Our clinics take throat swabs from seated patients, and the staff stand in the patients' breath while they do it. We want a throat swab sampling robot on wheels that an operator drives from another room while an assistant only changes the swab. The operator's console is bought separately and uses our wireless network.

1. We need 10 robots a year.
2. The base fits within 750 × 750 mm with its wheels at any angle. The mass is at most 90 kg, and the robot stays upright on a 10° ramp.
3. The patient's legs need a bay 300 mm wide, reaching 300 mm back from the lips towards the machine.
4. The swab enters at any height from 900 to 1,150 mm, tilted up to 12° up or down. That range takes at most 30 s, and the lift raises 1,000 N in all.
5. The swab's tip reaches 110 mm past the mouthpiece and withdraws fully from the mouth. In the throat it aims 60° left, right, up and down, and turns through 150°. Nothing in the mouth is thicker than 13 mm.
6. It takes stock swabs with a 2.5 mm stick, snapped off at 80 mm.
7. The tip bears 0.6 N from the side, and the operator reads the force to 0.05 N.
8. A runaway drive pushes the swab with less than 10 N. The swab then withdraws by itself, also without power.
9. It bears 200 N down on the grip, 50 N down on the mouthpiece and 100 N sideways on the room camera.
10. The operator sees the throat with depth, sees the room, and talks with the patient. An emergency stop halts all motion but keeps the picture.
11. It runs for 3 h off the mains at 150 W, from 24 V.
12. Gaps between moving parts stay under 8 mm, or at least 25 mm (ISO 13854).
13. Whatever touches the patient is single-use or comes off without tools. The rest is wiped with alcohol.

---

## What the chair and the mouth ask for

The patient's knees keep the machine away from the mouth, so the tool must overhang. I put the mouth ring 484 mm ahead of the column's axis and cut a recess for the shins into the base. Inside the mouth the loads are tiny: 0.6 N at the swab. Outside it people lean on things: 200 N on the handle, 50 N on the ring. Slender tool and sturdy carrier are therefore separate problems. The hardest need is number 8, because any motor that moves a slide can also hurt a throat.

## Choices that shape the machine

| Question | Chosen | Alternative | Why it loses |
|---|---|---|---|
| Height | two-stage telescopic column under the head | fixed mast with a sliding head | must reach up past the head, so it stands beside or behind it and carries it on a longer arm |
| Aim in the throat | arm that bends behind the swab | straight tool on a swinging head | 60° about the lips moves a pivot 484 mm away by 484 mm, round the patient's face |
| Bending arm | hinged links pulled by wires | elastic steel core | 75° in 60 mm is a radius of 46 mm; a 1 mm core is strained 0.5/46 = 1.1 %, past its elastic range |
| Force limit | magnetic breakaway in the feed | motor current limit | 10 N on a 2 mm lead is 0.003 N m, 3 % of the motor's torque and lost in friction |

The lift travels 300 mm between its end switches. The head pitches ±15° on top of it, and inside the head the feed moves 150 mm.

## An arm 11 mm thick

Ten pivots, 6 mm apart, alternate between sideways and up. Each turns 15°, so five give 75° in each plane. The ears' corners are the hard stops. A TPU sheath works as the spring that shares the bend among the pivots.

Four 0.8 mm wire ropes run 3.7 mm from the axis. Full bend draws a wire by 3.7 × 5 × 0.262 = 4.8 mm, and its slider has 6.5 mm each way. The whole wire drive rolls with the arm, so rolling changes no wire's length.

A force sensor sits just behind the swab's collet and resolves 0.02 N. Its lead runs down the arm's centre. The stereo endoscope is fixed with its axis 14 mm above the arm's.

## A feed that lets go

The ball screw moves a nut block, which draws the carriage towards the patient only by a magnet of about 13 N. A cord reel pulls the carriage back with 6 N, and drag takes about 2.5 N. The most that reaches the swab is 13 − 6 − 2.5 = 4.5 N with the head level. The 1.1 kg carriage adds or takes 1.1 × 9.81 × sin 15° = 2.8 N, so the limit is 1.7 N nose up and 7.3 N nose down. After release the reel withdraws the swab without power. Magnet and drag are estimates until measured.

## Drives against their loads

- **Lift:** 2.6 N m on a 4 mm lead at 28 % gives 2π × 2.6 × 0.28 / 0.004 = 1,140 N. At 150 rpm it moves 10 mm/s. At that efficiency the screw locks itself, so it needs no brake.
- **Pitch:** with the nose fully up, 200 N on the handle acts at 358 mm, which is 72 N m. The actuator's lever is then at its shortest, 55 mm, so it sees 1,310 N. It moves 1,500 N and holds 2,500 N.
- **Feed:** 0.1 N m on a 2 mm lead at 80 % gives 250 N at the nut, far more than the slide needs. That is why the breakaway exists.
- **Roll:** the fully bent tip stands 132 mm off the axis, so 0.6 N asks 0.08 N m. The motor's 0.12 N m through 20:64 teeth gives about 0.34 N m after losses.
- **Bend:** 0.6 N on a mean lever of 131 mm asks 0.6 × 131 / 3.7 = 21 N of wire. Of an estimated 120 N, the sheath and the opposite wire take 47 N, which leaves 73 N.

## Made ten at a time

No piece gets hard tooling.

| Pieces | Material | Process and what it asks |
|---|---|---|
| Floor plate, rails, risers | mild steel S235 | laser-cut or sawn, welded, painted |
| Base covers, head shell, nose cover | ABS, 3 mm | thermoformed; upright walls lean at least 1.2° |
| Column stages | aluminium 6063-T6 | bought profile, sawn; the outer one's ends are milled as seats, because profile walls vary |
| Foot, clevis, tail, deck, carriage, bulkhead | aluminium 6061-T6 | milled; dowels place deck, bulkhead and carriage |
| Straps, switch mast, bridge, camera bracket | aluminium 5052-H32 | laser-cut, tapped or bent |
| Bearing cap, washers | stainless 304 | laser-cut, 3 mm |
| Glides, collar, nut block, collet, guide bush | acetal | turned or milled; slides dry |
| Links; pivot pins | stainless 304; 316 | turned and milled; pins laser-welded |
| Spindle, roll gear | aluminium 7075-T6 | turned; gear hobbed |
| Wire sliders | phosphor bronze | milled |
| Ring support, mouth ring, rear guard | PA12 | powder-printed; ring and support painted |
| Side panels, actuator box, neck guard | ABS | printed |

Motors, screws, bearings, casters, cameras, force sensor, battery and control units are bought.

The cross rails are solid bar on purpose. Column and head stand near the front casters, and weight low at the back brings the centre of mass midway between front and rear.

## Leads past a moving neck

One 25 mm hose carries five leads from base to head outside the column. Full lift and pitch use about 570 of its 760 mm, and the rest keeps its bends wide when the column is down. In the head, the tool's leads lie in a loop that follows feed and roll. Guards and a bellows close the neck, where fingers could reach the actuator.

## Putting it together and getting back in

The frame is welded and gets its casters, tray and electrics. Column, arm and deck are built aside. Peeled shims set 0.05 mm of play at the column's glides. The head is joined by the pitch shaft, then the actuator and covers go on. For service the hood slides off to the rear, and the lift motor comes out through a hatch in the floor. The arm draws out forwards after a 45° twist.

## Against the brief

1. **Volume:** met; no piece needs hard tooling.
2. **Base and mass:** size met, 671 × 739 mm with the casters swung out. Mass is estimated at 82 kg, to be weighed. Ramp to be tested; with the centre of mass estimated 320 mm up and 210 mm from the tipping line, it should hold to about 33°, a little less with the lift up.
3. **Leg bay:** met, 348 mm deep with the head level, about 312 mm with the nose fully up, and 360 mm wide.
4. **Entry:** met with the head level, 887 to 1,187 mm. Tilted, it is missed at the ends: at 12° up the mouth ring comes no lower than 986 mm, and at 12° down no higher than 1,085 mm. Curing that takes 300 + 86 + 65 = 451 mm of lift, so a third column stage and a faster motor; do you need it? Speed is met: 250 mm takes 25 s. Load is to be tested: the lift gives 1,140 N, less the friction of the column's glides.
5. **Reach and aim:** met, 124 mm past the ring, 3 mm behind it when withdrawn, 75° each way, 180° of roll, 11.4 mm thick with its film. Full bend is possible only near full feed.
6. **Stock swab:** met; the collet's slit jaws, bored 2.45 mm, spring open for the 2.5 mm stick, and the reach in point 5 is that of an 80 mm swab.
7. **Contact force:** reading to be tested; the sensor resolves 0.02 N, but the film bridges it and may carry part of the force. If it does, the film's cone needs more slack. Bearing 0.6 N is met: it asks 21 of the 73 N of wire, and 0.6 × 64 / 1.53 = 25 MPa of the swab's PP stick, which yields at about 33 MPa. But the arm then gives an estimated 7 mm, and the stick bends by another 0.6 × 64³ / (3 × 1,400 × 1.92) = 20 mm. Whether the operator can correct that by eye is to be tried; if not, we must choose a stock swab with a stiffer stick.
8. **Runaway:** to be tested for the feed; 7.3 N calculated nose down, perhaps 8.5 N with a strong magnet and little drag. The breakaway doesn't limit the push of lift and pitch, so both have power only while the swab is withdrawn: a magnet under the carriage closes a switch on the deck over about the last 7 mm of the way back, where the tip is at least 484 − 476 = 8 mm behind the ring's middle. Where exactly it closes is to be tested. Roll and wires push sideways, where the swab's stick yields at 33 × 1.53 / 64 = 0.8 N. Withdrawal without power is missed while the arm is bent.
9. **Leaning loads:** the actuator holds the handle's 200 N. Moving under it leaves 190 N for the head's own imbalance, to be tested. Ring: met, 50 × 64 / 131 = 24 MPa in its PA12 stem, which bears about 45 MPa. Camera: met; the lug that carries it sees about 80 MPa, where 6061-T6 yields at 240 MPa, and with the lift up and the casters turned inward, 82 × 9.81 × 0.26 / 1.5 = 139 N tips the cart, about 17 % of its weight. With frame, covers and casters 50 mm further in on each side, it would be 77 × 9.81 × 0.21 / 1.5 = 106 N, too little to spare while the mass is an estimate.
10. **Sight, sound, stop:** the stop is met; the relay cuts only the motors' supply. Room and talk are met by dome camera, speaker and microphone. Depth is shown only weakly, and is to be tested: the endoscope's lenses are 3.6 mm apart and up to 230 mm from the swab's tip, a parallax of only 0.9°. If operators can't place a swab by that, the lenses must stand further apart.
11. **Running time:** 24 V × 20 Ah = 480 Wh against 450 Wh. Converter losses may use up that margin; to be tested. In that case the battery must grow, to 25 Ah for 600 Wh.
12. **Gaps:** about 27 mm at the lower end switch with the nose fully up. The neck's gaps are laid out under 8 mm, to be probed. The straight arm needs 11.4 + 2 × 25 = 61.4 mm of height in the mouth ring; the ring leans by 8°, so its opening is 63 mm high, where 40 mm would leave only 14 mm above and below the arm. Whether faces take so tall a ring is to be tried. The ring's support stays 26 mm under the tool. Missed with the arm bent: fully bent, it still comes within about 9 mm of the ring, and nearer when it is also rolled or bent both ways, because its first joints bend behind the ring, and no face takes a ring wide enough to cure that; the wire motors must stop there at a push that spares a finger or a lip, to be measured.
13. **Hygiene:** met for what touches the patient; swab and film sleeve are single-use, and the ring pulls off. Wiping is to be tested at the neck, where the printed guards are unpainted and the bellows is fabric.

These weak spots must go:

- **A lunging patient:** nose down, he meets up to 13 − 6 + 2.8 + 3 = 13 N before the magnet lets go. Softer leads and a freer slide must cut the drag to 1 N, and the magnet to 11.5 N: 11.5 − 6 + 2.8 + 1 = 9.3 N, to be measured.
- **Thin return margin:** nose down, the reel has 3.2 N left against 2 to 3 N of drag. With 1 N of drag, 2.2 N are to spare.
- **Power loss with a bent arm:** an arm bent more than about 12° sideways can't pass the ring, and once the magnet has let go, reel and weight pull it there with up to 9 N. Fully bent, it is there after about 10 mm, or 10 / 200 = 0.05 s, but takes 75° / 45°/s = 1.7 s to straighten. Once the magnet has let go, a brake that slips at 10 N must therefore hold the carriage until the arm is straight; it yields to the patient at 10 − 6 + 2.8 + 1 = 7.8 N. A capacitor must feed brake and wire motors, and an emergency stop may cut off only the motors; brake and capacitor have to be sized.

The model that follows doesn't have these changes yet, nor the longer lift of point 4, and the wire motors' limit of point 12 is still to be set. No robot should meet a patient until all this is built and tested. Only the longer lift can wait, for your answer.

design.py (build123d, millimetres) builds the pieces and their assembly, and ends with product, the parts list, where each made piece names the folder of its shop programs. Its other words: bodies: what moves as one, the first standing still; joins: how the copies of a body hold; joints: a tree, each at 0 in the pose drawn; stops: copies that meet at the end of a range; loops: pins that close a linkage; couples: gears, screws, belts and cables; cables: drawn only; order: each copy with the way it comes from, and how far; show: about six seconds of the product at work; slings: cloth or cord fast to two bodies; bends: pressed aside as the other moves; yearly: how many are made in a year; spec: the ratings, loads, sizes and flows of such a product; drives: what moves each axis; tools: tool points with their payload. Part 1 of 5:

FILE: design.py
"""Teleoperated throat swab sampling robot: cart, lifting column, pitching head, feed slide and wire-driven snake arm."""
import functools
from math import atan2, cos, degrees, hypot, pi, radians, sin, sqrt, tan

from build123d import *

# The column's axis is x = y = 0, and the patient sits toward -x.

X, Y, Z = Vector(1, 0, 0), Vector(0, 1, 0), Vector(0, 0, 1)
SIDES = (-1, 1)
PITCH = {1.6: 0.35, 2: 0.4, 3: 0.5, 4: 0.7, 5: 0.8, 6: 1, 8: 1.25}  # ISO metric coarse
CLEAR = {1.6: 1.8, 2: 2.4, 3: 3.4, 4: 4.5, 5: 5.5, 6: 6.6, 8: 9, 12: 13}
LEAD_IN = 0.5
TUBE_PLAY = 0.2  # on each side of a plug in an extruded tube
MAGNET, SWITCH_BEYOND = (6, 3), 5  # an end switch lies so far beyond its magnet's last place, and trips 3 before the stop
DOWEL, DOWEL_OUT, DOWEL_PRESS, DOWEL_SLIP = (3, 10), 4, 2.98, 3.02  # ISO 2338, and its two reamed holes
WALL = 3  # all covers
DRAFT = 1.2  # upright walls of the formed covers


def corners(x, y, cx=0, cy=0):
    return [(cx + i * x, cy + j * y) for i in SIDES for j in SIDES]


def around(radius, count=4, first=0):
    return [(radius * cos(radians(a)), radius * sin(radians(a))) for a in (first + 360 * k / count for k in range(count))]


# ---- Base covers
TOE_X, RECESS_X, SEAM_X, BACK_X = -216, -136, -80, 436
BASE_Y, RECESS_Y, ROOF_Y = 350, 180, 280
SKIRT_Z, SEAM_Z, SHOULDER_Z, ROOF_Z = 128, 356, 377, 490
SLOPE, BASE_EDGE, BASE_SEAM = 29, 9, 2
COLUMN_GAP = 3
SCREW_ROWS, SHIM_T = (144, 168), 0.5
HOOD_SCREWS_X, TOE_SCREW_X, RECESS_SCREW_Y = (91, 272), -95, 89
BACK_SCREW_Y = 180
SEAM_SCREWS, HOOD_TOP_SCREW = ((-89, 112), (-89, 253)), (-52, 328)
STRAP_X, STRAP_Y, STRAP_T = (-99, -32), (100, 334), 3
HOSE_BASE_X, HOSE_HEAD_X, HOSE_D, HOSE_THREAD = 234, 256, 25, 32  # fittings M32 x 1.5
INLET_Y, SWITCH_Y, RESET_Y, INLET_Z, INLET_D, PANEL_HOLE = 150, 205, 255, 205, 24, 22.5  # on the back wall, just over its rail

# ---- Frame, welded. Its weight puts the cart's centre of mass midway between the casters, 210 from the tipping lines at front and rear and 260 from those at the sides
FLOOR_X, FLOOR_Y, FLOOR_T = (-132, 432), 346, 8
DECK_FLOOR = SKIRT_Z + FLOOR_T
RAIL_W, RAIL_H, RAIL_WALL, RAIL_R = 20, 40, 4, 6
SIDE_RAIL_X, FRONT_RAIL_Y, CROSS_RAIL_Y, MID_RAIL_X = (-124, 404), 168, 318, 126
RISER_L, RISER_W, RISER_H, RISER_Y, RISER_BOLT_X = 200, 20, 60, 80, 64
HATCH_X, HATCH_WINDOW, HATCH_LAP, HATCH_T, HATCH_SCREWS = 34, (148, 104), 14, 3, corners(80, 58)
TRAY_X, TRAY_Y, TRAY_T, TRAY_LIP = (143, 404), 222, 4, 22
TRAY_SCREWS = corners(100, 200, 274)
TRAY_TOP = DECK_FLOOR + TRAY_T

# ---- Casters, M12 stems
WHEEL_D, TRAIL, TYRE_W, WEB_W = 90, 30, 11, 22
CASTER_X, CASTER_Y = (-112, 378), 292
CASTERS = [(CASTER_X[0], CASTER_Y, -25), (CASTER_X[0], -CASTER_Y, -170), (CASTER_X[1], -CASTER_Y, -135), (CASTER_X[1], CASTER_Y, -20)]  # x, y and the way each one trails

# ---- Bought units: length, width, height, x, y, z, turn, plugs
UNIT_EAR, PLUG_H = 12, 8
DECK_Z, DECK_T = 966, 8
DECK_TOP = DECK_Z + DECK_T
UNITS = {
    "Battery": (146, 165, 150, 315, 0, TRAY_TOP, 0, 1),
    "Supply": (196, 90, 44, 272, 140, TRAY_TOP, 0, 2),
    "Computer": (196, 96, 54, 272, -140, TRAY_TOP, 0, 2),
    "Wireless node": (110, 50, 32, -46, -182, DECK_FLOOR, 90, 2),
    "Network switch": (130, 50, 28, 14, -182, DECK_FLOOR, 90, 6),
    "Video encoder": (110, 50, 36, 74, -182, DECK_FLOOR, 90, 3),
    "Audio codec": (100, 46, 26, -46, 182, DECK_FLOOR, 90, 4),
    "Column controller": (120, 50, 40, 14, 182, DECK_FLOOR, 90, 4),
    "Stop relay": (100, 45, 70, 74, 182, DECK_FLOOR, 90, 2),
    "Endoscope unit": (96, 44, 24, -102, 64, DECK_TOP, 0, 3),
    "Servo drive": (50, 30, 20, 178, 66, DECK_TOP, 90, 4),
    "Camera coupler": (40, 20, 14, 268, 78, DECK_TOP, 0, 2),
    "Return reel": (30, 30, 20, 60, 37, DECK_TOP, 90, 0),
}
BOARD_T, BOARD_POST, BOARD_EDGE = 1.6, 10, 5
POWER_BOARD, POWER_BOARD_AT = (68, 170), (182, 0)
DRIVE_BOARD, DRIVE_BOARD_AT = (110, 106), (235, -35)
POWER_SOCKETS = {"column": (-15, 73), "head": (9, 73), "stop relay": (-9, 34), "main switch": (4, 17), "battery": (22, 26), "charger": (18, 8),
                 "network switch": (-19, -78), "video encoder": (-10, -78), "wireless node": (-1, -78), "audio codec": (8, -78), "computer": (19, -76)}
RELAY_PEGS = (16.6, -3.2)  # of its Mega-Fit socket
MOTOR_SOCKETS = ("pitch actuator", "wire motor 4", "wire motor 1", "wire motor 3", "wire motor 2", "roll motor")
DRIVE_SOCKETS = {**{name: (-42, 40 - 16 * k) for k, name in enumerate(MOTOR_SOCKETS)}, "harness": (-8, 8), "force sensor": (-11, -47.5),
                 **{f"wire gauge {k + 1}": (3 + 11 * k, -47.5) for k in range(4)}, "breakaway switch": (-33.5, -49),
                 "home switch": (-28, 47), "servo drive": (-12, 43), "pitch encoder": (3, 46), "endoscope unit": (14, 36), "stop button": (27, 46)}

# ---- Column. Its stages are a catalogue pair of lifting column profiles, bought by the metre; their walls stray by up to 0.5 a side,
# so foot and collar sit in milled seats, and every glide and pad lies on a shim that is peeled to suit
OUTER_L, OUTER_W, OUTER_R = 156, 120, 10
INNER_L, INNER_W, INNER_R = 138, 102, 8
STAGE_WALL, FLUTES, FLUTE_W, FLUTE_DEPTH = 4, range(-35, 36, 14), 3, 1
COLLAR_Z, COLLAR_T, COLLAR_OVER, COLLAR_SKIRT = 702, 11, 3, 20
STAGE_SEAT, SEAT_DEPTH, SEAT_PLAY = (150, 114, 7), 21, 0.05  # length, width and corner radius
GUIDE_PLAY, GUIDE_SHIM_T, COLLAR_CLEAR = 0.05, 1, 1.2
COLLAR_SCREW_X, COLLAR_SCREW_DOWN = 62, 12
LIFT = (-139, 167)  # the hard stops; 300 lies between the end switches, and head and guards stay 25 off the collar (ISO 13854)
FOOT_Z = DECK_FLOOR + RISER_H
FOOT_L, FOOT_W, FOOT_FLANGE, FOOT_H = 164, 184, 12, 32
FOOT_SCREWS_X, FOOT_SCREW_UP = (-50, 0, 50), 10
OUTER_Z = FOOT_Z + FOOT_FLANGE
FOOT_TOP = FOOT_Z + FOOT_H
THRUST = (12, 32, 15.9)  # bearing 3201
CAP_D, CAP_T, CAP_SCREWS = 52, 3, around(21)
GEARBOX_SCREWS, GEARBOX_FLANGE = corners(18, 40), (96, 5)
LIFT_SCREW_D, LIFT_SHOULDER_D, LIFT_LEAD = 20, 15, 4  # Tr20 x 4; shoulder and journal lie inside its root of 15.5
NUT_L, NUT_D, NUT_FLANGE, NUT_UNDER, NUT_SCREWS = 44, 32, (55, 12), 12, around(22.5, first=45)  # its flange nut
NUT_Z = FOOT_TOP + CAP_T - LIFT[0]
NUT_PLATE_Z, NUT_PLATE_T = NUT_Z + NUT_UNDER + NUT_FLANGE[1], 8
INNER_Z, INNER_TOP = NUT_PLATE_Z + NUT_PLATE_T, 918
SCREW_TOP = NUT_Z + NUT_L + LIFT[1]
PORTS, PORT_BOSS, PORT_DEPTH = corners(60, 42), 14, 24  # M8 screw channels
PORT_LOCK_DOWN = 14
GLIDE_D, GLIDE_STUD, GLIDE_UP, GLIDE_X, GLIDE_Y = 28, 10, 18, 36, 28
GLIDE_T = (OUTER_L - INNER_L) / 2 - STAGE_WALL - GUIDE_SHIM_T - GUIDE_PLAY
PAD_D, PAD_T = 12, (STAGE_SEAT[0] - INNER_L) / 2 - GUIDE_SHIM_T - GUIDE_PLAY
ACETAL_PRESS = 0.08
MAST_X, MAST_W, MAST_T, MAST_H, MAST_FOOT, MAST_SCREWS = -58, 30, 3, 352, 28, ((-37, -8), (-37, 8))
MAST_WINDOW, MAST_WINDOW_AT, SENSOR_PITCH, LEAD_HOLE = (20, 46), (MAST_X + 7, 2), 16, (-52, 22)
LIFT_MAGNET = Vector(MAST_WINDOW_AT[0] + MAST_WINDOW[0] / 2, 0, NUT_PLATE_Z + NUT_PLATE_T / 2)
MAST_SENSORS_Z = [LIFT_MAGNET.Z + end + s * SWITCH_BEYOND for s, end in zip(SIDES, LIFT)]

# ---- Pitch unit
PIVOT_Z, PITCH_RANGE = 946, (-15, 15)
PITCH_BEARING = (15, 32, 9)  # 6002
PITCH_SEAT, PITCH_SHAFT_D = PITCH_BEARING[1] + 0.03, PITCH_BEARING[0] - 0.02  # the outer rings slide in, and are bonded once the inner ones are clamped
CLEVIS_T, RIB_W, RIB_OVER = 12, 30, 13
CLEVIS_TOP = INNER_TOP + CLEVIS_T
LUG_Y, LUG_T, LUG_HALF, LUG_UNDER, LUG_SCREW_X, LUG_DOWEL_X = 53, 14, 30, 19.5, 23, 12
ENCODER_SCREWS = ((-20, -5), (20, -5))
BUFFER_AT = ((-52, 22), (52, 22))
RAM_Y, RAM_FRONT, RAM_BACK, EYE_T, RAM_PIN = -20, (82, 890), (232, 948), 12, 8
RAM_LENGTH = hypot(RAM_BACK[0] - RAM_FRONT[0], RAM_BACK[1] - RAM_FRONT[1])
FORK_W, TAIL_SCREWS_X, TAIL_LEG, TAIL_STEP, ANCHOR_SCREWS_X = 24, (28, 60), 14, 10, (228, 246)
GUARD_R, GUARD_Z, GUARD_SCREW_Y, GUARD_SEAT = 82, (904, 942), 24, 6
CHEEK_X, CHEEK_Y = 38, 49  # where each guard's cheeks begin, and their inner faces
REAR_GUARD_X, REAR_GUARD_Y, REAR_GUARD_Z, REAR_GUARD_LIP = 100, 51.5, (877, 931), 6  # its rear end
REAR_GUARD_DIP, REAR_GUARD_DIP_X = 2, 84  # its floor falls from here, behind the collar
REAR_TAB_Y, REAR_SCREW_Y, REAR_SCREW_Z = 36, 41, 887
BELLOWS_FOLDS, BELLOWS_DEPTH, BELLOWS_T, BELLOWS_FRAME = 4, 4.5, 1, 1.5

# ---- Head covers
NOSE_X, TAPER_X, BROW_X, HEAD_SEAM_X, CROWN_X, TAIL_X = -295, -180, -132, -88, 207, 327
NOSE_Y, HEAD_Y, LEAN = 44, 117, 5
CHIN_Z, TAIL_Z, NOSE_Z, TOP_Z = 923, 1003, 1045, 1070
HEAD_EDGE, NOSE_R, CHEEK_R, HEAD_SEAM = 6, 22, 60, 0.8
RIM_Z = CHIN_Z + WALL
CEMENT, FORMED_GAP = 0.1, 0.2  # the second on the free side of a formed wall, whose thickness varies
PANEL_X, PANEL_PITCH, PANEL_L, PANEL_Y, PANEL_Z = -135, 116, 108, 130, (926, 988)
NOSE_SCREW_X, NOSE_SCREWS_Z, NOSE_TOP_SCREW_Y = -249, (959, 992), 32
NOSE_SLOT, NOSE_SLOT_Z, NOSE_SLIT, NOSE_SLIT_X, NOSE_SLIT_Z = (60, 8), 1024, 1.5, -254, 1023
STOP_X, STOP_Y = 274, 45
TAIL_SLOPE = degrees(atan2(TOP_Z - TAIL_Z, TAIL_X - CROWN_X))
BOX_X, BOX_Y, BOX_Z = (140, 279), 42, 884
BOX_SKIRT_X, BOX_SKIRT_Z = (76, 104), 903  # the level part of its lower edge
BOX_SCREWS = corners(45, 52, 205)
HANDLE_X, HANDLE_Y, HANDLE_W, HANDLE_T = (274, 386), 67, 18, 14
HANDLE_SCREWS = corners(13, HANDLE_Y - HANDLE_W / 2, 296)
HANDLE_BOSS_D, HANDLE_BOSS_HOLE = 9, 9.6  # its bosses pass through the lower shell and bear on the pillars, so that its screws clamp no plastic
BELLY_SCREWS, NECK_X, NECK_Y = ((-70, -85), (-70, 85)), (-GUARD_R, BOX_X[0]), 54  # at any pitch, every gap to the column and its guards is under 8
SHELL_BLOCKS, SHELL_BLOCK = corners(180, 99, 112), (24, 14)
SPEAKER_X, SPEAKER, MICROPHONE_AT, MICROPHONE = -185, (40, 10), (-190, 42), (10, 6)  # under the deck, so that no lead ends on the nose

# ---- Deck and nose bulkhead
DECK_X, DECK_Y, DECK_TAPER_X, DECK_TAB = (-240, 318), 106, -168, 24
BULKHEAD_T, BULKHEAD_Y, BULKHEAD_TOP_Y, BULKHEAD_Z, BULKHEAD_SCREWS_Y = 16, 54, 42, (942, 1003, 1044), (-40, 0, 40)
BULKHEAD_X, BULKHEAD_DOWEL_Y = DECK_X[0] - BULKHEAD_T, 48
GUSSET_Y, GUSSET_T, GUSSET_FOOT, GUSSET_HEAD = 46, 12, (38, 14), (16, 31)  # length and height of each leg
GUSSET_SCREWS_X, GUSSET_SCREW_UP = (14, 31), 24
HARNESS_WINDOW, HARNESS_WINDOW_AT = (34, 38, 6), (215, 44)
LOOP_Y, LOOP_Z, LOOP_PITCH, LOOP_LANES = 76.5, 1012, 3, 8

# ---- Feed slide
TOOL_Z, FEED = 1023, (-20, 130)  # at its end the fully bent arm clears the mouth ring
GUIDE_X, GUIDE_L, GUIDE_PITCH, GUIDE_H, GUIDE_W, RUNNER_W = -160, 200, 25, 13, 12, 27  # MGN12 profile rail
GUIDE_SCREWS_X = [GUIDE_X + GUIDE_PITCH * (k + 0.5) for k in range(GUIDE_L // GUIDE_PITCH)]
CARRIAGE_X, CARRIAGE_T, SADDLE_T, SADDLE_Y, CARRIAGE_SCREW_Y = -6, 24, 6, 32, 24
SADDLE_Z, SADDLE_STEP, CARRIAGE_DOWEL_Y = DECK_TOP + GUIDE_H, 2, 18.5
CARRIAGE_FRONT, CARRIAGE_BACK = CARRIAGE_X - CARRIAGE_T / 2, CARRIAGE_X + CARRIAGE_T / 2
CARRIAGE_SEAT_Z, RUNNER_SCREWS = 1013, corners(10, 10)
BALL_Y, BALL_Z, BALL_NUT_D, BALL_NUT_SCREW = -56, 995, 14, 10.5  # ball screw 8 x 2
NUT_BLOCK_T, NUT_BLOCK_Y, NUT_BLOCK_PLAY, STRIKER = 10, 16, 0.2, (4, 8, 7, 2.8)  # striker: thread, length, flats, head
NUT_BLOCK_X = CARRIAGE_FRONT - STRIKER[3] - NUT_BLOCK_T
BREAKAWAY_MAGNET, BREAKAWAY_GRADE = (6, 8), "N48"  # NdFeB, 13 N on the striker's plain head
FLAG, FLAG_AT, BREAKAWAY_SWITCH = (3, 6, 5.5, 2), (-11.5, -8), (4, 22)  # the flag's sizes as the striker's; its place from the screw's axis
CORD_Y, CORD_END = 27, (3, 4, 5, 6)
FEED_BEARING = (6, 19, 6)  # 626
BLOCK_T, BLOCK_SCREW_Y, BLOCK_DOWEL_Y, BUMPER_L, BUMPER_UP = 15, 14, 7, 14, 16
RETAINER, RETAINER_T, RETAINER_SCREW, FEED_SHOULDER_D = (37, 26, 12), 3, 13.5, 15
RETAINER_GAP = 0.3  # the paired bearings stand proud of their block, so that the retainer clamps their outer rings
NEAR_BLOCK_X = CARRIAGE_BACK - FEED[0] + BUMPER_L
RETAINER_X = NEAR_BLOCK_X + BLOCK_T + RETAINER_GAP
FAR_BLOCK_X = NUT_BLOCK_X - FEED[1] - BUMPER_L - BLOCK_T
FAR_BEARING_X = FAR_BLOCK_X + 5
COUPLING_X, COUPLING_L = 64, 22
MOUNT_X, MOUNT_T, SERVO_W, SERVO_L, SERVO_PILOT, SERVO_SCREWS = 90, 8, 40, 62, 22, corners(14, 14)
MOUNT_SCREW_Y, MOUNT_DOWEL_Y = 8.5, 17
FEED_MAGNET = Vector(NUT_BLOCK_X + NUT_BLOCK_T / 2, BALL_Y + NUT_BLOCK_Y, DECK_TOP + 5)  # in the nut block, so that the end switches watch the driven side of the breakaway
HOME_MAGNET = (CARRIAGE_X - 9.5, 26)  # under the saddle; it closes the third switch over about the last 7 of the way back, and only then lift and pitch have power
FEED_SENSORS = [*[(FEED_MAGNET.X - end + s * SWITCH_BEYOND, FEED_MAGNET.Y + 7) for s, end in zip(SIDES, FEED[::-1])], (HOME_MAGNET[0] - FEED[0] + 1, HOME_MAGNET[1])]

# ---- Roll and wire drive
ROLL = (-90, 90)
ROLL_BEARING = (20, 32, 7)  # 6804
MODULE, WHEEL_TEETH, PINION_TEETH, GEAR_FACE, BACKLASH = 1, 64, 20, 6, 0.08
ROLL_MOTOR_Y = -MODULE * (WHEEL_TEETH + PINION_TEETH) / 2
CARRIAGE_LIP, KEEPER_R, KEEPER_WASHER = 3, 19.5, (3.2, 9, 0.8)
ROLL_STOP_R, ROLL_STOP_ANGLE = 20, 108  # screw heads that meet 2 degrees past each end of the roll; the axis finds its zero on them
GEAR_X, GEAR_HUB, PINION_HUB = -28, (32, 8), (13, 6)
MOTOR_D, ROLL_MOTOR_L, WIRE_MOTOR_L, MOTOR_SCREW = 16, 55, 66, 6.5
SPINDLE_NOSE, FLANGE_X, PACK_D, PACK_PLATE, PACK_GAP, SHAFT_SEAT = 8, 9, 64, 5, 25, 30
SPINDLE_X = GEAR_X - GEAR_HUB[1] - SPINDLE_NOSE
MOTOR_PLATE_X = FLANGE_X + PACK_PLATE + PACK_GAP
WIRE_MOTOR_R, GUIDE_ROD_R, PILLAR_R, GUIDE_ROD_D, GUIDE_ROD_L = 17, 27, 26, 4, 2 * PACK_PLATE + PACK_GAP
SLIDER_W, SLIDER_T, SLIDER_FINGER, SLIDER_TIP, SLIDER_SLOT, CRIMP = 10, 12, 2.5, (1.9, 0.8), 1.2, (1.8, 4)
FINGER_ROOT, GAUGE, GAUGE_R = 9, (3.2, 4, 0.2), 7
SLIDER_TRAVEL = (PACK_GAP - SLIDER_T) / 2  # 4.8 bends the arm fully, and the wire stretches up to 1.6 more
SPINDLE_BORE, BAYONET = 9.4, 45  # the arm's crimps pass the bore and between the sliders; a twist lays its wires in their slots

# ---- Snake arm and endoscope
ARM_D, ARM_WALL, ARM_END_X = 10, 0.8, -330
SLEEVE_COLLAR = (13, 14)
SLEEVE_X, SLEEVE_T, SLEEVE_CUFF, SLEEVE_CONE, SLEEVE_L = -317, 0.2, (29, 33), (81, 105, 133), 139  # lengths from its rear end
SLEEVE_GRIP = 0.2  # the band at its cuff is 3 % under the collar
PIVOTS, LINK_PITCH, PIVOT_RANGE, DISC_T = 10, 6, 15, 1.7  # under the sleeve
HALF_GAP = (LINK_PITCH - DISC_T) / 2  # each pivot lies midway between two discs, so that the wires run in plain arcs
EAR_X, EAR_W, EAR_PLAY, PRONG_IN, PRONG_W, PRONG_END = (1.9, 3.1), 3.6, 0.05, 0.75, 3.2, 1.5
EAR_END = (HALF_GAP - EAR_W / 2 * sin(radians(PIVOT_RANGE))) / cos(radians(PIVOT_RANGE))  # the ears' corners end the bend, while the rims are still 3 apart
PIN_D, JOURNAL_D, JOURNAL_HOLE = 2, 1.5, 1.55
ROOT_SPIGOT, WIRE_GUIDE_T, WIRE_GUIDE_BORE = 6, 3, 3
TIP_T, TIP_LAND, TIP_NOTCH, TIP_NOTCH_R = 3, 1.6, 3.2, 4.4
WIRE_D, WIRE_R, WIRE_HOLE, BALL_END = 0.8, 3.7, 1, 1.6
LINER_D, LUMEN, SHEATH_D = 1.2, 1.3, 11
FIRST_PIVOT_X = ARM_END_X - DISC_T - HALF_GAP
WIRE_TRAVEL = WIRE_R * PIVOTS / 2 * radians(PIVOT_RANGE)
TIP_FACE_X = FIRST_PIVOT_X - LINK_PITCH * (PIVOTS - 1) - HALF_GAP - TIP_T
SENSOR_D, SENSOR_L, SENSOR_FLANGE, SENSOR_PILOT, SENSOR_NOSE = 9.6, 9, 1.2, (3.5, 0.8), 1.5
SENSOR_SCREW, SENSOR_SCREWS, CUP_SCREWS = 1.6, around(3.5, 2, 45), around(1.7, 2, 135)
CUP_D, CUP_BORE, CUP_SKIRT, CUP_FLOOR, CUP_HEADROOM = 8, 6.5, 0.8, 1.2, 1.8
SENSOR_X = TIP_FACE_X - TIP_LAND
CLAMP_X = SENSOR_X - SENSOR_L - CUP_FLOOR - CUP_HEADROOM
CLAMP_BASE, CLAMP_FLANGE, CLAMP_THREAD, CLAMP_L = 4, 1, (6, 0.75, 11.5), 18.5  # thread: diameter, pitch, where it ends
CLAMP_PIN, CLAMP_PIN_Z = (1.5, CUP_D), CLAMP_BASE / 2  # ISO 2338
JAW_ROOT, JAW_D, JAW_NOSE, JAW_SLIT = 7.5, 4.8, (3.7, 2), 0.8
JAW_BORE, JAW_GRIP, JAW_RELIEF = 2.45, 7, 2.6
COLLET_NUT_D, COLLET_NUT_Z, COLLET_NUT_BORE = 8, (6.5, 19.5), 4
STICK_D, SWAB_L = 2.5, 80  # a stock swab of 150, snapped off at its moulded break point
SWAB_X = CLAMP_X - CLAMP_PIN_Z - CLAMP_PIN[0] / 2
SWAB_TIP_X = SWAB_X - SWAB_L
BUSH_D, BUSH_BARB, BUSH_PLAY, BUSH_SLOT = 13, 0.35, 0.3, (3, 9)  # the roll bearings alone aim the arm; the bush only steadies it
SCOPE_D, SCOPE_Z, SCOPE_TIP_X, SCOPE_BASE = 8, 1037, -386, 3.6  # straight above the arm: lift and pitch put the tool line at or under the spot, and both lenses then see the swab on either tonsil

# ---- Mouth ring
RING_X, RING_W, RING_H, RING_BAR, RING_TILT = -484, 74, 70, 7, 8  # ring and support stay 25 off the straight arm (ISO 13854)
STEM_Z, STEM_X, STEM_D, SOCKET_D = 977, -447, 11, 15
PEG_W, PEG_R, PEG_L, PEG_PLAY, PEG_SLOT = 9, 1, 16, 0.15, (4, 13)  # square, and split into two prongs
CATCH_AT, CATCH_H, CATCH_W, SOCKET_WINDOW = 12.5, 0.5, 4, 5
SUPPORT_ROOT, SUPPORT_Z, SUPPORT_TIP_X, SUPPORT_FLANGE = (30, 54), 961, -420, 5
SUPPORT_SCREWS, SUPPORT_PILLAR, PILLAR_HOLE = corners(23, 13.5, 0, SUPPORT_Z), 40, 9.5
SUPPORT_X = BULKHEAD_X - SUPPORT_PILLAR

# ---- Camera post
POST_X, POST_L, POST_W, POST_WALL, POST_R, POST_TOP = 124, 60, 50, 2, 5, 1226
POST_LIP, POST_SPIGOT, POST_FOOT_H, POST_SCREW_X, POST_SCREW_UP = 3, 12, 31, 18, (13, 26)
POST_Z, POST_OPENING = TOP_Z - WALL, (POST_L + 2, POST_W + 4, POST_R + 1)  # the shell slides up the post for service
POST_BOLTS, POST_BORE = corners(18, 11), 20  # an RJ45 plug passes its grommet
BRIDGE_Y, BRIDGE_T, BRIDGE_SCREWS = 84, 4, corners(16, 98)
TILT_X, TILT_Z, TILT_Y, TILT_LUG, TILT, TILT_RANGE = 119, 1241, 12, (18, 6), 18, (-18, 12)
SHOULDER_SCREW, TILT_WASHER, DISC_SPRING = (8, 10), (8.2, 16, 1), (0.9, 1)  # the spring's thickness and fitted height
TILT_HEEL = (-19, -12)
GLAND_AT = (17, -10)
CAMERA_SEAM, CAMERA_SEAM_Z, CAMERA_PLATE_D, CAMERA_PLATE_SCREWS, CAMERA_SOCKET = 0.8, 60, 88, around(36, first=45), (0, -18, 3)
CAMERA_D, CAMERA_L, DOME_D, CAMERA_AHEAD, CAMERA_UP, CAMERA_SCREW, BRACKET_T = 102, 78, 86, 28, 27, 16, 4


# ---- Features that many pieces share

def rod(at, way, d, length, mode=Mode.ADD):
    with Locations(Plane(at, z_dir=way)):
        Cylinder(d / 2, length, align=(Align.CENTER, Align.CENTER, Align.MIN), mode=mode)


def block(xs, ys, zs, mode=Mode.ADD):
    with Locations((min(xs), min(ys), min(zs))):
        Box(abs(xs[1] - xs[0]), abs(ys[1] - ys[0]), abs(zs[1] - zs[0]), align=Align.MIN, mode=mode)


def drill(points, way, d, depth, lead_in=0):
    """Holes that enter at the points and run along way."""
    with Locations(*[Plane(p, z_dir=way) for p in points]):
        Cylinder(d / 2, depth, align=(Align.CENTER, Align.CENTER, Align.MIN), mode=Mode.SUBTRACT)
        if lead_in:
            Cone(d / 2 + lead_in, d / 2, lead_in, align=(Align.CENTER, Align.CENTER, Align.MIN), mode=Mode.SUBTRACT)


def tap(points, way, d, depth):
    """Blind threads, their core holes two and a half pitches deeper."""
    drill(points, way, d, depth)
    drill(points, way, round(d - PITCH[d] + 0.001, 1), depth + 2.5 * PITCH[d])


def dowel_holes(points, way):
    """Blind holes that slip over the dowels of the piece beneath."""
    drill(points, way, DOWEL_SLIP, DOWEL_OUT + 0.5)


def level(points, z):
    return [(x, y, z) for x, y in points]


def mirrored(half):
    """A closed outline from its +y half."""
    return [*half, *[(a, -b) for a, b in reversed(half)]]


def outline(points, plane=Plane.XY, radius=0):
    clockwise = sum(a[0] * b[1] - a[1] * b[0] for a, b in zip(points, [*points[1:], points[0]])) < 0
    with BuildSketch(plane) as sketch:
        Polygon(*(points[::-1] if clockwise else points), align=None)
        if radius:
            fillet(sketch.vertices(), radius)
    return sketch.sketch


def slab(length, width, radius, zs, at=(0, 0), mode=Mode.ADD):
    with BuildSketch(Plane.XY.offset(zs[0])) as sketch:
        with Locations(at):
            RectangleRounded(length, width, radius)
    extrude(sketch.sketch, zs[1] - zs[0], mode=mode)


def hexagon(flats, zs, mode=Mode.ADD):
    with BuildSketch(Plane.XY.offset(zs[0])) as sketch:
        RegularPolygon(flats / 2, 6, major_radius=False)
    extrude(sketch.sketch, zs[1] - zs[0], mode=mode)


def turn(profile, mode=Mode.ADD):
    """Revolves a section of (radius, z) points about z."""
    revolve(outline(profile, Plane.XZ), Axis.Z, mode=mode)


def turned(profile):
    with BuildPart() as part:
        turn(profile)
    return part.part


def sleeve_profile(bore, d, length, edge=0.3):
    return [(bore / 2, 0), (d / 2 - edge, 0), (d / 2, edge), (d / 2, length - edge), (d / 2 - edge, length), (bore / 2, length)]


def folded(path, t, plane):
    """The section of a sheet whose middle follows a square-cornered path; each bend has an inner radius of one thickness."""
    points = [Vector(p) for p in path]
    lefts = [Z.cross((b - a).normalized()) * (t / 2) for a, b in zip(points, points[1:])]
    shifts = [lefts[0], *(a + b for a, b in zip(lefts, lefts[1:])), lefts[-1]]
    with BuildSketch(plane) as sketch:
        Polygon(*[p + s for p, s in zip(points, shifts)], *[p - s for p, s in zip(points[::-1], shifts[::-1])], align=None)
        for k in range(1, len(points) - 1):
            inward = shifts[k] if lefts[k - 1].cross(lefts[k]).Z > 0 else -shifts[k]
            fillet(sketch.vertices().sort_by_distance(points[k] + inward)[0], t)
            fillet(sketch.vertices().sort_by_distance(points[k] - inward)[0], 2 * t)
    return sketch.sketch


def seat(point, way, x_dir=None):
    """The place of a part whose own z points along way."""
    return Location(Plane(point, x_dir=x_dir, z_dir=way))


# ---- Base covers: origin on the floor under the column

SLOPE_PLANE = Plane((SEAM_X, 0, SEAM_Z), x_dir=(cos(radians(SLOPE)), 0, sin(radians(SLOPE))), z_dir=(-sin(radians(SLOPE)), 0, cos(radians(SLOPE))))
BACK_WAY = Vector(cos(radians(DRAFT)), 0, sin(radians(DRAFT)))


def slope_z(x):
    return SEAM_Z + (x - SEAM_X) * tan(radians(SLOPE))


def on_slope(x, y):
    return Vector(x, y, slope_z(x))


def lean_in(z):
    return (z - SKIRT_Z) * tan(radians(DRAFT))


def on_back(y):
    return Vector(BACK_X - lean_in(INLET_Z), y, INLET_Z)


def skirt_screws(xs=(), front=(), back=()):
    """Where the screws of a base cover bear, and the way that their heads face."""
    sides = [(Vector(x, s * (BASE_Y - lean_in(z - 2)), z), Y * s) for s in SIDES for x in xs for z in SCREW_ROWS]
    fronts = [(Vector(RECESS_X + lean_in(z - 2), y, z), -X) for y in front for z in SCREW_ROWS]
    backs = [(Vector(BACK_X - lean_in(z - 2), y, z), X) for y in back for z in SCREW_ROWS]
    return sides + fronts + backs


HOOD_SCREWS = skirt_screws(HOOD_SCREWS_X, back=(-BACK_SCREW_Y, BACK_SCREW_Y))
FRONT_SCREWS = skirt_screws([TOE_SCREW_X], front=(-RECESS_SCREW_Y, RECESS_SCREW_Y))
HOOD_STRAP_SCREWS = [on_slope(HOOD_TOP_SCREW[0], s * HOOD_TOP_SCREW[1]) for s in SIDES]
FRONT_STRAP_SCREWS = [on_slope(x, s * y) for s in SIDES for x, y in SEAM_SCREWS]


@functools.cache
def base_skin(low=SKIRT_Z):
    crest = SEAM_X + (ROOF_Z - SEAM_Z) / tan(radians(SLOPE))
    toe_z, lean, foot = slope_z(TOE_X + lean_in(slope_z(TOE_X))), lean_in(ROOF_Z), lean_in(low)
    with BuildPart() as recess:
        extrude(outline([(TOE_X - 10, low), (RECESS_X + foot, low), (RECESS_X + lean, ROOF_Z), (TOE_X - 10, ROOF_Z)], Plane.XZ), BASE_Y, both=True)
        extrude(outline([(-RECESS_Y - foot, low), (RECESS_Y + foot, low), (RECESS_Y + lean, ROOF_Z), (-RECESS_Y - lean, ROOF_Z)], Plane.YZ), BACK_X, both=True, mode=Mode.INTERSECT)
    with BuildPart() as skin:
        side = [(TOE_X + foot, low), (BACK_X - foot, low), (BACK_X - lean, ROOF_Z), (crest, ROOF_Z), (TOE_X + lean_in(slope_z(TOE_X)), toe_z)]
        extrude(outline(side, Plane.XZ), BASE_Y + 10, both=True)
        half = [(BASE_Y - foot, low), (BASE_Y - lean_in(SHOULDER_Z), SHOULDER_Z), (ROOF_Y, ROOF_Z)]
        extrude(outline(half + [(-y, z) for y, z in reversed(half)], Plane.YZ), BACK_X + 10, both=True, mode=Mode.INTERSECT)
        add(recess.part, mode=Mode.SUBTRACT)
        fillet([e for e in skin.edges() if e.center().Z > low + 1], BASE_EDGE)
    return skin.part


@functools.cache
def base_shell(low=SKIRT_Z):
    with BuildPart() as shell:
        add(base_skin(low))
        offset(amount=-WALL, openings=shell.faces().sort_by(Axis.Z)[0])
    return shell.part


NOTCH_X, NOTCH_Y = OUTER_L / 2 + COLUMN_GAP + 2, OUTER_W / 2 + COLUMN_GAP
NOTCH_R = 8


def make_hood():
    with BuildPart() as hood:
        add(base_shell())
        split(bisect_by=Plane.YZ.offset(SEAM_X + BASE_SEAM / 2))
        slab(4 * NOTCH_X, 2 * NOTCH_Y, NOTCH_R, (SEAM_Z - 30, ROOF_Z), (-NOTCH_X, 0), Mode.SUBTRACT)
        drill([(HOSE_BASE_X, 0, ROOF_Z)], -Z, HOSE_THREAD + 0.5, 2 * WALL)
        drill([on_back(INLET_Y) + BACK_WAY], -BACK_WAY, INLET_D + 0.5, 2 * WALL)
        drill([on_back(y) + BACK_WAY for y in (SWITCH_Y, RESET_Y)], -BACK_WAY, PANEL_HOLE, 2 * WALL)
        drill([p + SLOPE_PLANE.z_dir for p in HOOD_STRAP_SCREWS], -SLOPE_PLANE.z_dir, CLEAR[3], 2 * WALL)
        for at, way in HOOD_SCREWS:
            drill([at + way], -way, CLEAR[4], 2 * WALL)
    return hood.part


def make_front_cover():
    with BuildPart() as cover:
        add(base_shell())
        split(bisect_by=Plane.YZ.offset(SEAM_X - BASE_SEAM / 2), keep=Keep.BOTTOM)
        drill([p + SLOPE_PLANE.z_dir for p in FRONT_STRAP_SCREWS], -SLOPE_PLANE.z_dir, CLEAR[3], 2 * WALL)
        for at, way in FRONT_SCREWS:
            drill([at + way], -way, CLEAR[4], 2 * WALL)
    return cover.part


def along_slope(x):
    return (x - SEAM_X) / cos(radians(SLOPE))


def make_seam_strap():
    """Lies under the seam of the two covers."""
    x0, x1 = map(along_slope, STRAP_X)
    with BuildPart() as strap:
        shape = [(x0, STRAP_Y[0]), (x0 + 44, STRAP_Y[0]), (x1, STRAP_Y[1] - 30), (x1, STRAP_Y[1]), (x0, STRAP_Y[1])]
        extrude(outline(shape, radius=4), STRAP_T)
        drill([(along_slope(x), y, 0) for x, y in (*SEAM_SCREWS, HOOD_TOP_SCREW)], Z, 3, STRAP_T)
    return strap.part


# ---- Frame

def unit_screws(name):
    """The screws of a bought unit, in its own frame."""
    length, width = UNITS[name][:2]
    x = (length + UNIT_EAR) / 2
    return corners(x, width / 2 - 24) if width > 80 else [(-x, 0), (x, 0)]


def unit_place(name):
    x, y, z, turned_by = UNITS[name][3:7]
    return Pos(x, y, z) * Rot(0, 0, turned_by)


def unit_holes(z):
    """The screw holes of all units that stand at that height."""
    spots = [(unit_place(name) * Pos(x, y)).position for name, unit in UNITS.items() if unit[5] == z for x, y in unit_screws(name)]
    return [(round(p.X, 2), round(p.Y, 2)) for p in spots]


def board_holes(size, at=(0, 0)):
    return [(at[0] + i * (size[0] / 2 - BOARD_EDGE), at[1] + j * (size[1] / 2 - BOARD_EDGE)) for i in SIDES for j in (-1, 0, 1)]


def make_floor_plate():
    with BuildPart() as plate:
        slab(FLOOR_X[1] - FLOOR_X[0], 2 * FLOOR_Y, 10, (0, FLOOR_T), (sum(FLOOR_X) / 2, 0))
        drill(level(unit_holes(TRAY_TOP) + board_holes(POWER_BOARD, POWER_BOARD_AT), 0), Z, FLOOR_T, FLOOR_T)  # under the tips of the tray's screws
        slab(*HATCH_WINDOW, 6, (0, FLOOR_T), (HATCH_X, 0), Mode.SUBTRACT)
        drill([(x, y, 0) for x, y, _ in CASTERS], Z, CLEAR[12], FLOOR_T)
        drill(level(TRAY_SCREWS, 0), Z, 5, FLOOR_T)
        drill(level(unit_holes(DECK_FLOOR) + [(HATCH_X + x, y) for x, y in HATCH_SCREWS], 0), Z, 4, FLOOR_T)
    return plate.part


def make_hatch():
    """The lift motor comes out through it, and its slots let the cooling air in."""
    with BuildPart() as hatch:
        slab(*(side + 2 * HATCH_LAP for side in HATCH_WINDOW), 8, (0, HATCH_T))
        with BuildSketch():
            with GridLocations(0, 14, 1, 6):
                SlotOverall(100, 4)
        extrude(amount=HATCH_T, mode=Mode.SUBTRACT)
        drill(level(HATCH_SCREWS, 0), Z, CLEAR[4], HATCH_T)
    return hatch.part


def frame_rail(xs, screws_x):
    """Box tube along x, its outer face at y = 0, tapped there for the covers."""
    with BuildPart() as rail:
        with BuildSketch(Plane.YZ.offset(xs[0])):
            with Locations((RAIL_W / 2, RAIL_H / 2)):
                RectangleRounded(RAIL_W, RAIL_H, RAIL_R)
                RectangleRounded(RAIL_W - 2 * RAIL_WALL, RAIL_H - 2 * RAIL_WALL, RAIL_R - RAIL_WALL, mode=Mode.SUBTRACT)
        extrude(amount=xs[1] - xs[0])
        drill([(x, 0, z - DECK_FLOOR) for x in screws_x for z in SCREW_ROWS], Y, 4, RAIL_WALL)
    return rail.part


def make_side_rail():
    return frame_rail(SIDE_RAIL_X, (TOE_SCREW_X, *HOOD_SCREWS_X))


def make_front_rail():
    return frame_rail((-FRONT_RAIL_Y, FRONT_RAIL_Y), (-RECESS_SCREW_Y, RECESS_SCREW_Y))


def make_cross_rail():
    """Flat bar on edge, placed like the tubes."""
    with BuildPart() as rail:
        block((-CROSS_RAIL_Y, CROSS_RAIL_Y), (0, RAIL_W), (0, RAIL_H))
        tap([(s * BACK_SCREW_Y, 0, z - DECK_FLOOR) for s in SIDES for z in SCREW_ROWS], Y, 4, 7)
    return rail.part


def make_riser():
    with BuildPart() as riser:
        Box(RISER_L, RISER_W, RISER_H, align=(Align.CENTER, Align.CENTER, Align.MIN))
        tap([(s * RISER_BOLT_X, 0, RISER_H) for s in SIDES], -Z, 8, 17)
    return riser.part


def make_tray():
    y = TRAY_Y - TRAY_T / 2
    with BuildPart() as tray:
        extrude(folded([(-y, TRAY_LIP), (-y, TRAY_T / 2), (y, TRAY_T / 2), (y, TRAY_LIP)], TRAY_T, Plane.YZ.offset(TRAY_X[0])), TRAY_X[1] - TRAY_X[0], dir=X)
        drill(level(TRAY_SCREWS, 0), Z, CLEAR[5], TRAY_T)
        drill(level(unit_holes(TRAY_TOP), 0), Z, 4, TRAY_T)
        drill(level(board_holes(POWER_BOARD, POWER_BOARD_AT), 0), Z, 3, TRAY_T)
    return tray.part


def bare_board(size):
    with BuildPart() as board:
        slab(*size, 3, (0, BOARD_T))
        drill(level(board_holes(size), 0), Z, 3.2, BOARD_T)
    return board.part


def make_power_board():
    x, y = POWER_SOCKETS["stop relay"]
    with BuildPart() as board:
        add(bare_board(POWER_BOARD))
        drill(level([(x + s * RELAY_PEGS[0], y + RELAY_PEGS[1]) for s in SIDES], 0), Z, 3, BOARD_T)
    return board.part


def make_drive_board():
    return bare_board(DRIVE_BOARD)


# ---- Column: each piece but the glides and pads has its origin on the column's axis

def stage_section(length, width, radius, ports=()):
    with BuildSketch() as section:
        RectangleRounded(length, width, radius)
        RectangleRounded(length - 2 * STAGE_WALL, width - 2 * STAGE_WALL, radius - STAGE_WALL, mode=Mode.SUBTRACT)
        with Locations(*[(s * length / 2, y) for s in SIDES for y in FLUTES]):
            Rectangle(2 * FLUTE_DEPTH, FLUTE_W, mode=Mode.SUBTRACT)
        if ports:
            with Locations(*ports):
                RectangleRounded(PORT_BOSS, PORT_BOSS, radius - STAGE_WALL)
                Circle(6.8 / 2, mode=Mode.SUBTRACT)
    return section.sketch


def round_column(length, width, z):
    """Two places on each side of a stage, each with its way out."""
    return [(Vector(x, s * width / 2, z), Y * s) for s in SIDES for x in (-GLIDE_X, GLIDE_X)] + [(Vector(s * length / 2, y, z), X * s) for s in SIDES for y in (-GLIDE_Y, GLIDE_Y)]


OUTER_H, INNER_H = COLLAR_Z - OUTER_Z, INNER_TOP - INNER_Z
GLIDES, PADS = round_column(INNER_L, INNER_W, GLIDE_UP), round_column(*STAGE_SEAT[:2], -COLLAR_SKIRT / 2)
SEAT_PLUG = (STAGE_SEAT[0] - 2 * SEAT_PLAY, STAGE_SEAT[1] - 2 * SEAT_PLAY, STAGE_SEAT[2] + 0.5)


def make_outer_stage():
    with BuildPart() as stage:
        extrude(stage_section(OUTER_L, OUTER_W, OUTER_R), OUTER_H)
        for z in (0, OUTER_H - SEAT_DEPTH):
            slab(*STAGE_SEAT, (z, z + SEAT_DEPTH), mode=Mode.SUBTRACT)
        for s in SIDES:
            drill([(x, s * OUTER_W / 2, FOOT_SCREW_UP) for x in FOOT_SCREWS_X], Y * -s, CLEAR[6], STAGE_WALL)
            drill([(i * COLLAR_SCREW_X, s * OUTER_W / 2, OUTER_H - COLLAR_SCREW_DOWN) for i in SIDES], Y * -s, 3, STAGE_WALL)
    return stage.part


def make_inner_stage():
    with BuildPart() as stage:
        extrude(stage_section(INNER_L, INNER_W, INNER_R, PORTS), INNER_H)
        drill(level(PORTS, 0), Z, 8, PORT_DEPTH)
        drill(level(PORTS, INNER_H), -Z, 8, PORT_DEPTH)
        for x, y in PORTS:
            drill([(x, y, INNER_H - PORT_LOCK_DOWN)], Vector(0, y, 0), 4, INNER_W / 2 - abs(y))  # for the screws that lock the clevis' bolts
        for at, way in GLIDES:
            drill([at], -way, GLIDE_STUD, STAGE_WALL)
        drill([(INNER_L / 2, s * REAR_SCREW_Y, REAR_SCREW_Z - INNER_Z) for s in SIDES], -X, 4, INNER_L / 2 - PORTS[-1][0])
    return stage.part


STUD_L, STUD_R = STAGE_WALL + GUIDE_SHIM_T, (GLIDE_STUD + ACETAL_PRESS) / 2
GLIDE_PROFILE = [(0, -STUD_L), (GLIDE_STUD / 2 - 0.5, -STUD_L), (STUD_R, 0.6 - STUD_L), (STUD_R, 0), (GLIDE_D / 2, 0), (GLIDE_D / 2, GLIDE_T - 1), (GLIDE_D / 2 - 1, GLIDE_T), (0, GLIDE_T)]
PAD_PROFILE = sleeve_profile(0, PAD_D + ACETAL_PRESS, PAD_T, LEAD_IN)


def make_glide():
    return turned(GLIDE_PROFILE)


def make_collar_pad():
    """Guides the inner stage at the collar, and bears through its shim on the outer stage's seat."""
    return turned(PAD_PROFILE)


def make_collar():
    """Closes the outer stage, and holds the upper pads in its skirt; the tips of four screws in the outer stage pin it."""
    with BuildPart() as collar:
        slab(OUTER_L + 2 * COLLAR_OVER, OUTER_W + 2 * COLLAR_OVER, OUTER_R + COLLAR_OVER, (0, COLLAR_T))
        slab(*SEAT_PLUG, (-COLLAR_SKIRT, 0))
        slab(INNER_L + 2 * COLLAR_CLEAR, INNER_W + 2 * COLLAR_CLEAR, INNER_R + COLLAR_CLEAR, (-COLLAR_SKIRT, COLLAR_T), mode=Mode.SUBTRACT)
        for s in SIDES:
            drill([(i * COLLAR_SCREW_X, s * OUTER_W / 2, -COLLAR_SCREW_DOWN) for i in SIDES], Y * -s, CLEAR[3], 10)
        for at, way in PADS:
            drill([at], -way, PAD_D, PAD_T + GUIDE_SHIM_T)
    return collar.part


def make_foot():
    with BuildPart() as foot:
        slab(FOOT_L, FOOT_W, 8, (0, FOOT_FLANGE))
        slab(*SEAT_PLUG, (FOOT_FLANGE, FOOT_H))
        drill([(0, 0, FOOT_H)], -Z, THRUST[1], THRUST[2], LEAD_IN)
        drill([(0, 0, 0)], Z, 28, FOOT_H)
        drill(level(corners(RISER_BOLT_X, RISER_Y), 0), Z, CLEAR[8], FOOT_FLANGE)
        tap(level(GEARBOX_SCREWS, 0), Z, 5, 9)
        drill(level([LEAD_HOLE], 0), Z, 10, FOOT_H)
        tap(level([*CAP_SCREWS, *MAST_SCREWS], FOOT_H), -Z, 4, 9)
        for s in SIDES:
            tap([(x, s * SEAT_PLUG[1] / 2, FOOT_FLANGE + FOOT_SCREW_UP) for x in FOOT_SCREWS_X], Y * -s, 6, 15)
    return foot.part


def make_bearing_cap():
    with BuildPart() as cap:
        rod((0, 0, 0), Z, CAP_D + 2, CAP_T)
        drill([(0, 0, 0)], Z, 22, CAP_T)
        drill(level(CAP_SCREWS, 0), Z, CLEAR[4], CAP_T)
    return cap.part


def make_nut_plate():
    with BuildPart() as plate:
        slab(INNER_L + 4, INNER_W + 4, INNER_R + 2, (0, NUT_PLATE_T))
        slab(*MAST_WINDOW, 4, (0, NUT_PLATE_T), MAST_WINDOW_AT, Mode.SUBTRACT)
        drill([(0, 0, 0)], Z, NUT_D + 0.4, NUT_PLATE_T)
        drill(level(NUT_SCREWS, 0), Z, 5, NUT_PLATE_T)
        drill(level(PORTS, 0), Z, CLEAR[8], NUT_PLATE_T)
    return plate.part

def make_switch_mast():
    x = MAST_X + MAST_T / 2
    with BuildPart() as mast:
        extrude(folded([(MAST_X + MAST_FOOT, MAST_T / 2), (x, MAST_T / 2), (x, MAST_H)], MAST_T, Plane.XZ), MAST_W / 2, both=True)
        drill(level(MAST_SCREWS, 0), Z, CLEAR[4], MAST_T)
        drill([(MAST_X, s * SENSOR_PITCH / 2, z - FOOT_TOP) for s in SIDES for z in MAST_SENSORS_Z], X, 3, MAST_T)
    return mast.part


def make_stop_washer():
    with BuildPart() as washer:
        rod((0, 0, 0), Z, NUT_D, 3)
        drill([(0, 0, 0)], Z, CLEAR[6], 3)
    return washer.part


# ---- Pitch unit

def make_clevis():
    axis = PIVOT_Z - INNER_TOP
    with BuildPart() as clevis:
        slab(INNER_L, INNER_W, INNER_R, (0, CLEVIS_T))
        block((-RIB_W / 2, RIB_W / 2), (-INNER_W / 2, INNER_W / 2), (CLEVIS_T, axis + RIB_OVER))
        drill([(0, -INNER_W / 2, axis)], Y, PITCH_BEARING[0], INNER_W, LEAD_IN)
        drill([(-RIB_W / 2, 0, axis)], X, 6, RIB_W / 2)
        drill(level(PORTS, 0), Z, CLEAR[8], CLEVIS_T)
        drill([(x, RAM_Y, 0) for x in TAIL_SCREWS_X], Z, 6, CLEVIS_T)
        drill(level(BUFFER_AT, 0), Z, 4, CLEVIS_T)
        tap([(-INNER_L / 2, s * GUARD_SCREW_Y, CLEVIS_T / 2) for s in SIDES], X, 4, 8)
    return clevis.part


def make_neck_guard():
    """An arc about the pitch axis, over which the chin's edge sweeps without opening a gap for a finger; its cheeks close the sides. Origin on that axis."""
    back, screws = -INNER_L / 2, INNER_TOP + CLEVIS_T / 2 - PIVOT_Z
    with BuildPart() as guard:
        rod((0, -INNER_W / 2, 0), Y, 2 * GUARD_R, INNER_W)
        block((-GUARD_R, back), (-INNER_W, INNER_W), [z - PIVOT_Z for z in GUARD_Z], Mode.INTERSECT)
        for s in SIDES:
            block((back, -CHEEK_X), (s * CHEEK_Y, s * INNER_W / 2), (CLEVIS_TOP - PIVOT_Z, GUARD_Z[1] - PIVOT_Z))
        drill([(back, s * GUARD_SCREW_Y, screws) for s in SIDES], -X, CLEAR[4], GUARD_SEAT)
        drill([(back - GUARD_SEAT, s * GUARD_SCREW_Y, screws) for s in SIDES], -X, 8, GUARD_R + back)
    return guard.part


def make_rear_guard():
    """A trough round the tail and the actuator's fork, between the skirts of the actuator box; a bellows joins its lip to that box.
    Floor and rim fall to the rear, clear of the fork and of the screws under the deck up to the actuator's end switch. Origin on the pitch axis."""
    back, end = INNER_L / 2, REAR_GUARD_X
    floor, rim, seat_z, top, screws = (z - PIVOT_Z for z in (*REAR_GUARD_Z, CLEVIS_TOP, GUARD_Z[1], REAR_SCREW_Z))
    lip = REAR_GUARD_Y - REAR_GUARD_LIP
    underside = [(back, floor), (REAR_GUARD_DIP_X, floor), (end, floor - REAR_GUARD_DIP)]
    with BuildPart() as guard:
        side = [(CHEEK_X, seat_z), (back, seat_z), *underside, (end, rim), (back, top), (CHEEK_X, top)]
        extrude(outline(side, Plane.XZ), REAR_GUARD_Y, both=True)
        block((CHEEK_X, end - WALL), (-CHEEK_Y, CHEEK_Y), (floor + WALL, top), Mode.SUBTRACT)
        mouth = [*[(x, z + WALL) for x, z in underside], (end, top), (back, top)]
        extrude(outline(mouth, Plane.XZ), lip, both=True, mode=Mode.SUBTRACT)
        for s in SIDES:
            block((back, back + WALL), (s * REAR_TAB_Y, s * CHEEK_Y), (floor, 2 * screws - floor - WALL))
        drill([(back, s * REAR_SCREW_Y, screws) for s in SIDES], X, CLEAR[4], WALL)
    return guard.part


def make_tail():
    """Hangs behind the column and takes the actuator's rod. Origin on the clevis' top."""
    x, z = RAM_FRONT[0], RAM_FRONT[1] - CLEVIS_TOP
    inner = INNER_L / 2 + 1
    with BuildPart() as tail:
        shape = [(TAIL_SCREWS_X[0] - 8, 0), (inner, 0), (inner, z - 9), (x + 9, z - 9), (x + 9, -2), (x - 8, TAIL_LEG), (TAIL_SCREWS_X[0] - 8, TAIL_LEG)]
        with BuildSketch(Plane.XZ) as side:
            add(outline(shape))
            fillet(side.vertices().group_by(Axis.Y)[0], 8.9)
            with Locations((inner - 2, -2)):
                Circle(3.2, mode=Mode.SUBTRACT)  # relief for the cutter
        extrude(amount=FORK_W / 2, both=True)
        for s in SIDES:
            block((inner, x + 9), (s * EYE_T / 2, s * FORK_W / 2), (z - 9, -TAIL_STEP), Mode.SUBTRACT)
        drill([(x, -EYE_T / 2, z)], Y, RAM_PIN, EYE_T)
        drill([(s, 0, 0) for s in TAIL_SCREWS_X], Z, CLEAR[6], TAIL_LEG)
    return tail.part


def make_anchor():
    """Under the deck, for the actuator's rear fork. Origin on its pin."""
    top = DECK_Z - RAM_BACK[1]
    x0, x1 = ANCHOR_SCREWS_X[0] - 6 - RAM_BACK[0], ANCHOR_SCREWS_X[1] + 6 - RAM_BACK[0]
    with BuildPart() as anchor:
        with BuildSketch(Plane.XZ) as side:
            add(outline([(x0, -9), (7, -9), (x1, top - 14), (x1, top), (x0, top)]))
            fillet(side.vertices().group_by(Axis.Y)[0], 8)
        extrude(amount=EYE_T / 2, both=True)
        drill([(0, -EYE_T / 2, 0)], Y, RAM_PIN, EYE_T)
        tap([(x - RAM_BACK[0], 0, top) for x in ANCHOR_SCREWS_X], -Z, 5, 10)
    return anchor.part


CLIP = (6, 12, 0.7)  # DIN 6799: groove, outside, thickness
RAM_PIN_PROFILE = [(0, 3), (5.5, 3), (6, 2.5), (6, 0), (RAM_PIN / 2 - 0.02, 0), (RAM_PIN / 2 - 0.02, -FORK_W - 2.5), (RAM_PIN / 2 - 0.5, -FORK_W - 3), (0, -FORK_W - 3)]
RAM_PIN_GROOVE = (CLIP[0], -FORK_W - 0.9, 0.8)  # diameter, lower edge, width


def make_actuator_pin():
    with BuildPart() as pin:
        turn(RAM_PIN_PROFILE)
        d, z, width = RAM_PIN_GROOVE
        turn([(d / 2, z), (RAM_PIN, z), (RAM_PIN, z + width), (d / 2, z + width)], Mode.SUBTRACT)
    return pin.part


def make_pitch_lug():
    """Origin on the pitch axis at its inner face; the bearing goes in from outside."""
    top = DECK_Z - PIVOT_Z
    with BuildPart() as lug:
        with BuildSketch(Plane.XZ) as side:
            add(outline([(-LUG_HALF, top), (-LUG_HALF, 0), (-13, -LUG_UNDER), (13, -LUG_UNDER), (LUG_HALF, 0), (LUG_HALF, top)]))
            fillet([v for v in side.vertices() if v.Y < top - 1], 8)
        extrude(amount=-LUG_T)
        drill([(0, LUG_T, 0)], -Y, PITCH_SEAT, PITCH_BEARING[2] + 0.1, LEAD_IN)
        drill([(0, 0, 0)], Y, 27, LUG_T)
        drill([(x, 0, z) for x, z in ENCODER_SCREWS], Y, 3, LUG_T)
        tap([(s * LUG_SCREW_X, LUG_T / 2, top) for s in SIDES], -Z, 5, 10)
        dowel_holes([(s * LUG_DOWEL_X, LUG_T / 2, top) for s in SIDES], -Z)
    return lug.part


SHAFT_HALF = LUG_Y + LUG_T
SHAFT_END = 0.3 - SHAFT_HALF  # short of the stack, so that the end screw clamps inner rings, spacers and clevis against the head
PITCH_SHAFT_PROFILE = [(0, SHAFT_HALF + 4), (9.5, SHAFT_HALF + 4), (10, SHAFT_HALF + 3.5), (10, SHAFT_HALF), (PITCH_SHAFT_D / 2, SHAFT_HALF), (PITCH_SHAFT_D / 2, SHAFT_END + LEAD_IN), (PITCH_SHAFT_D / 2 - LEAD_IN, SHAFT_END), (0, SHAFT_END)]
SHAFT_FLAT = 1


def make_pitch_shaft():
    r = PITCH_BEARING[0] / 2
    with BuildPart() as shaft:
        turn(PITCH_SHAFT_PROFILE)
        block((r - SHAFT_FLAT, r), (-r, r), (-7, 7), Mode.SUBTRACT)
        tap([(0, 0, SHAFT_END)], Z, 6, 12)
        drill([(0, 0, SHAFT_HALF + 4)], -Z, MAGNET[0] + 0.1, MAGNET[1])
    return shaft.part


PITCH_SPACER_PROFILE = sleeve_profile(PITCH_BEARING[0] + 0.1, 20, SHAFT_HALF - PITCH_BEARING[2] - INNER_W / 2)


def make_pitch_spacer():
    return turned(PITCH_SPACER_PROFILE)


def make_end_washer():
    with BuildPart() as washer:
        rod((0, 0, 0), Z, 20, 3)
        drill([(0, 0, 0)], Z, CLEAR[6], 3)
    return washer.part


# ---- Deck and what stands on it

BLOCK_SCREWS = [(x + BLOCK_T / 2, BALL_Y + s * BLOCK_SCREW_Y) for x in (FAR_BLOCK_X, NEAR_BLOCK_X) for s in SIDES]
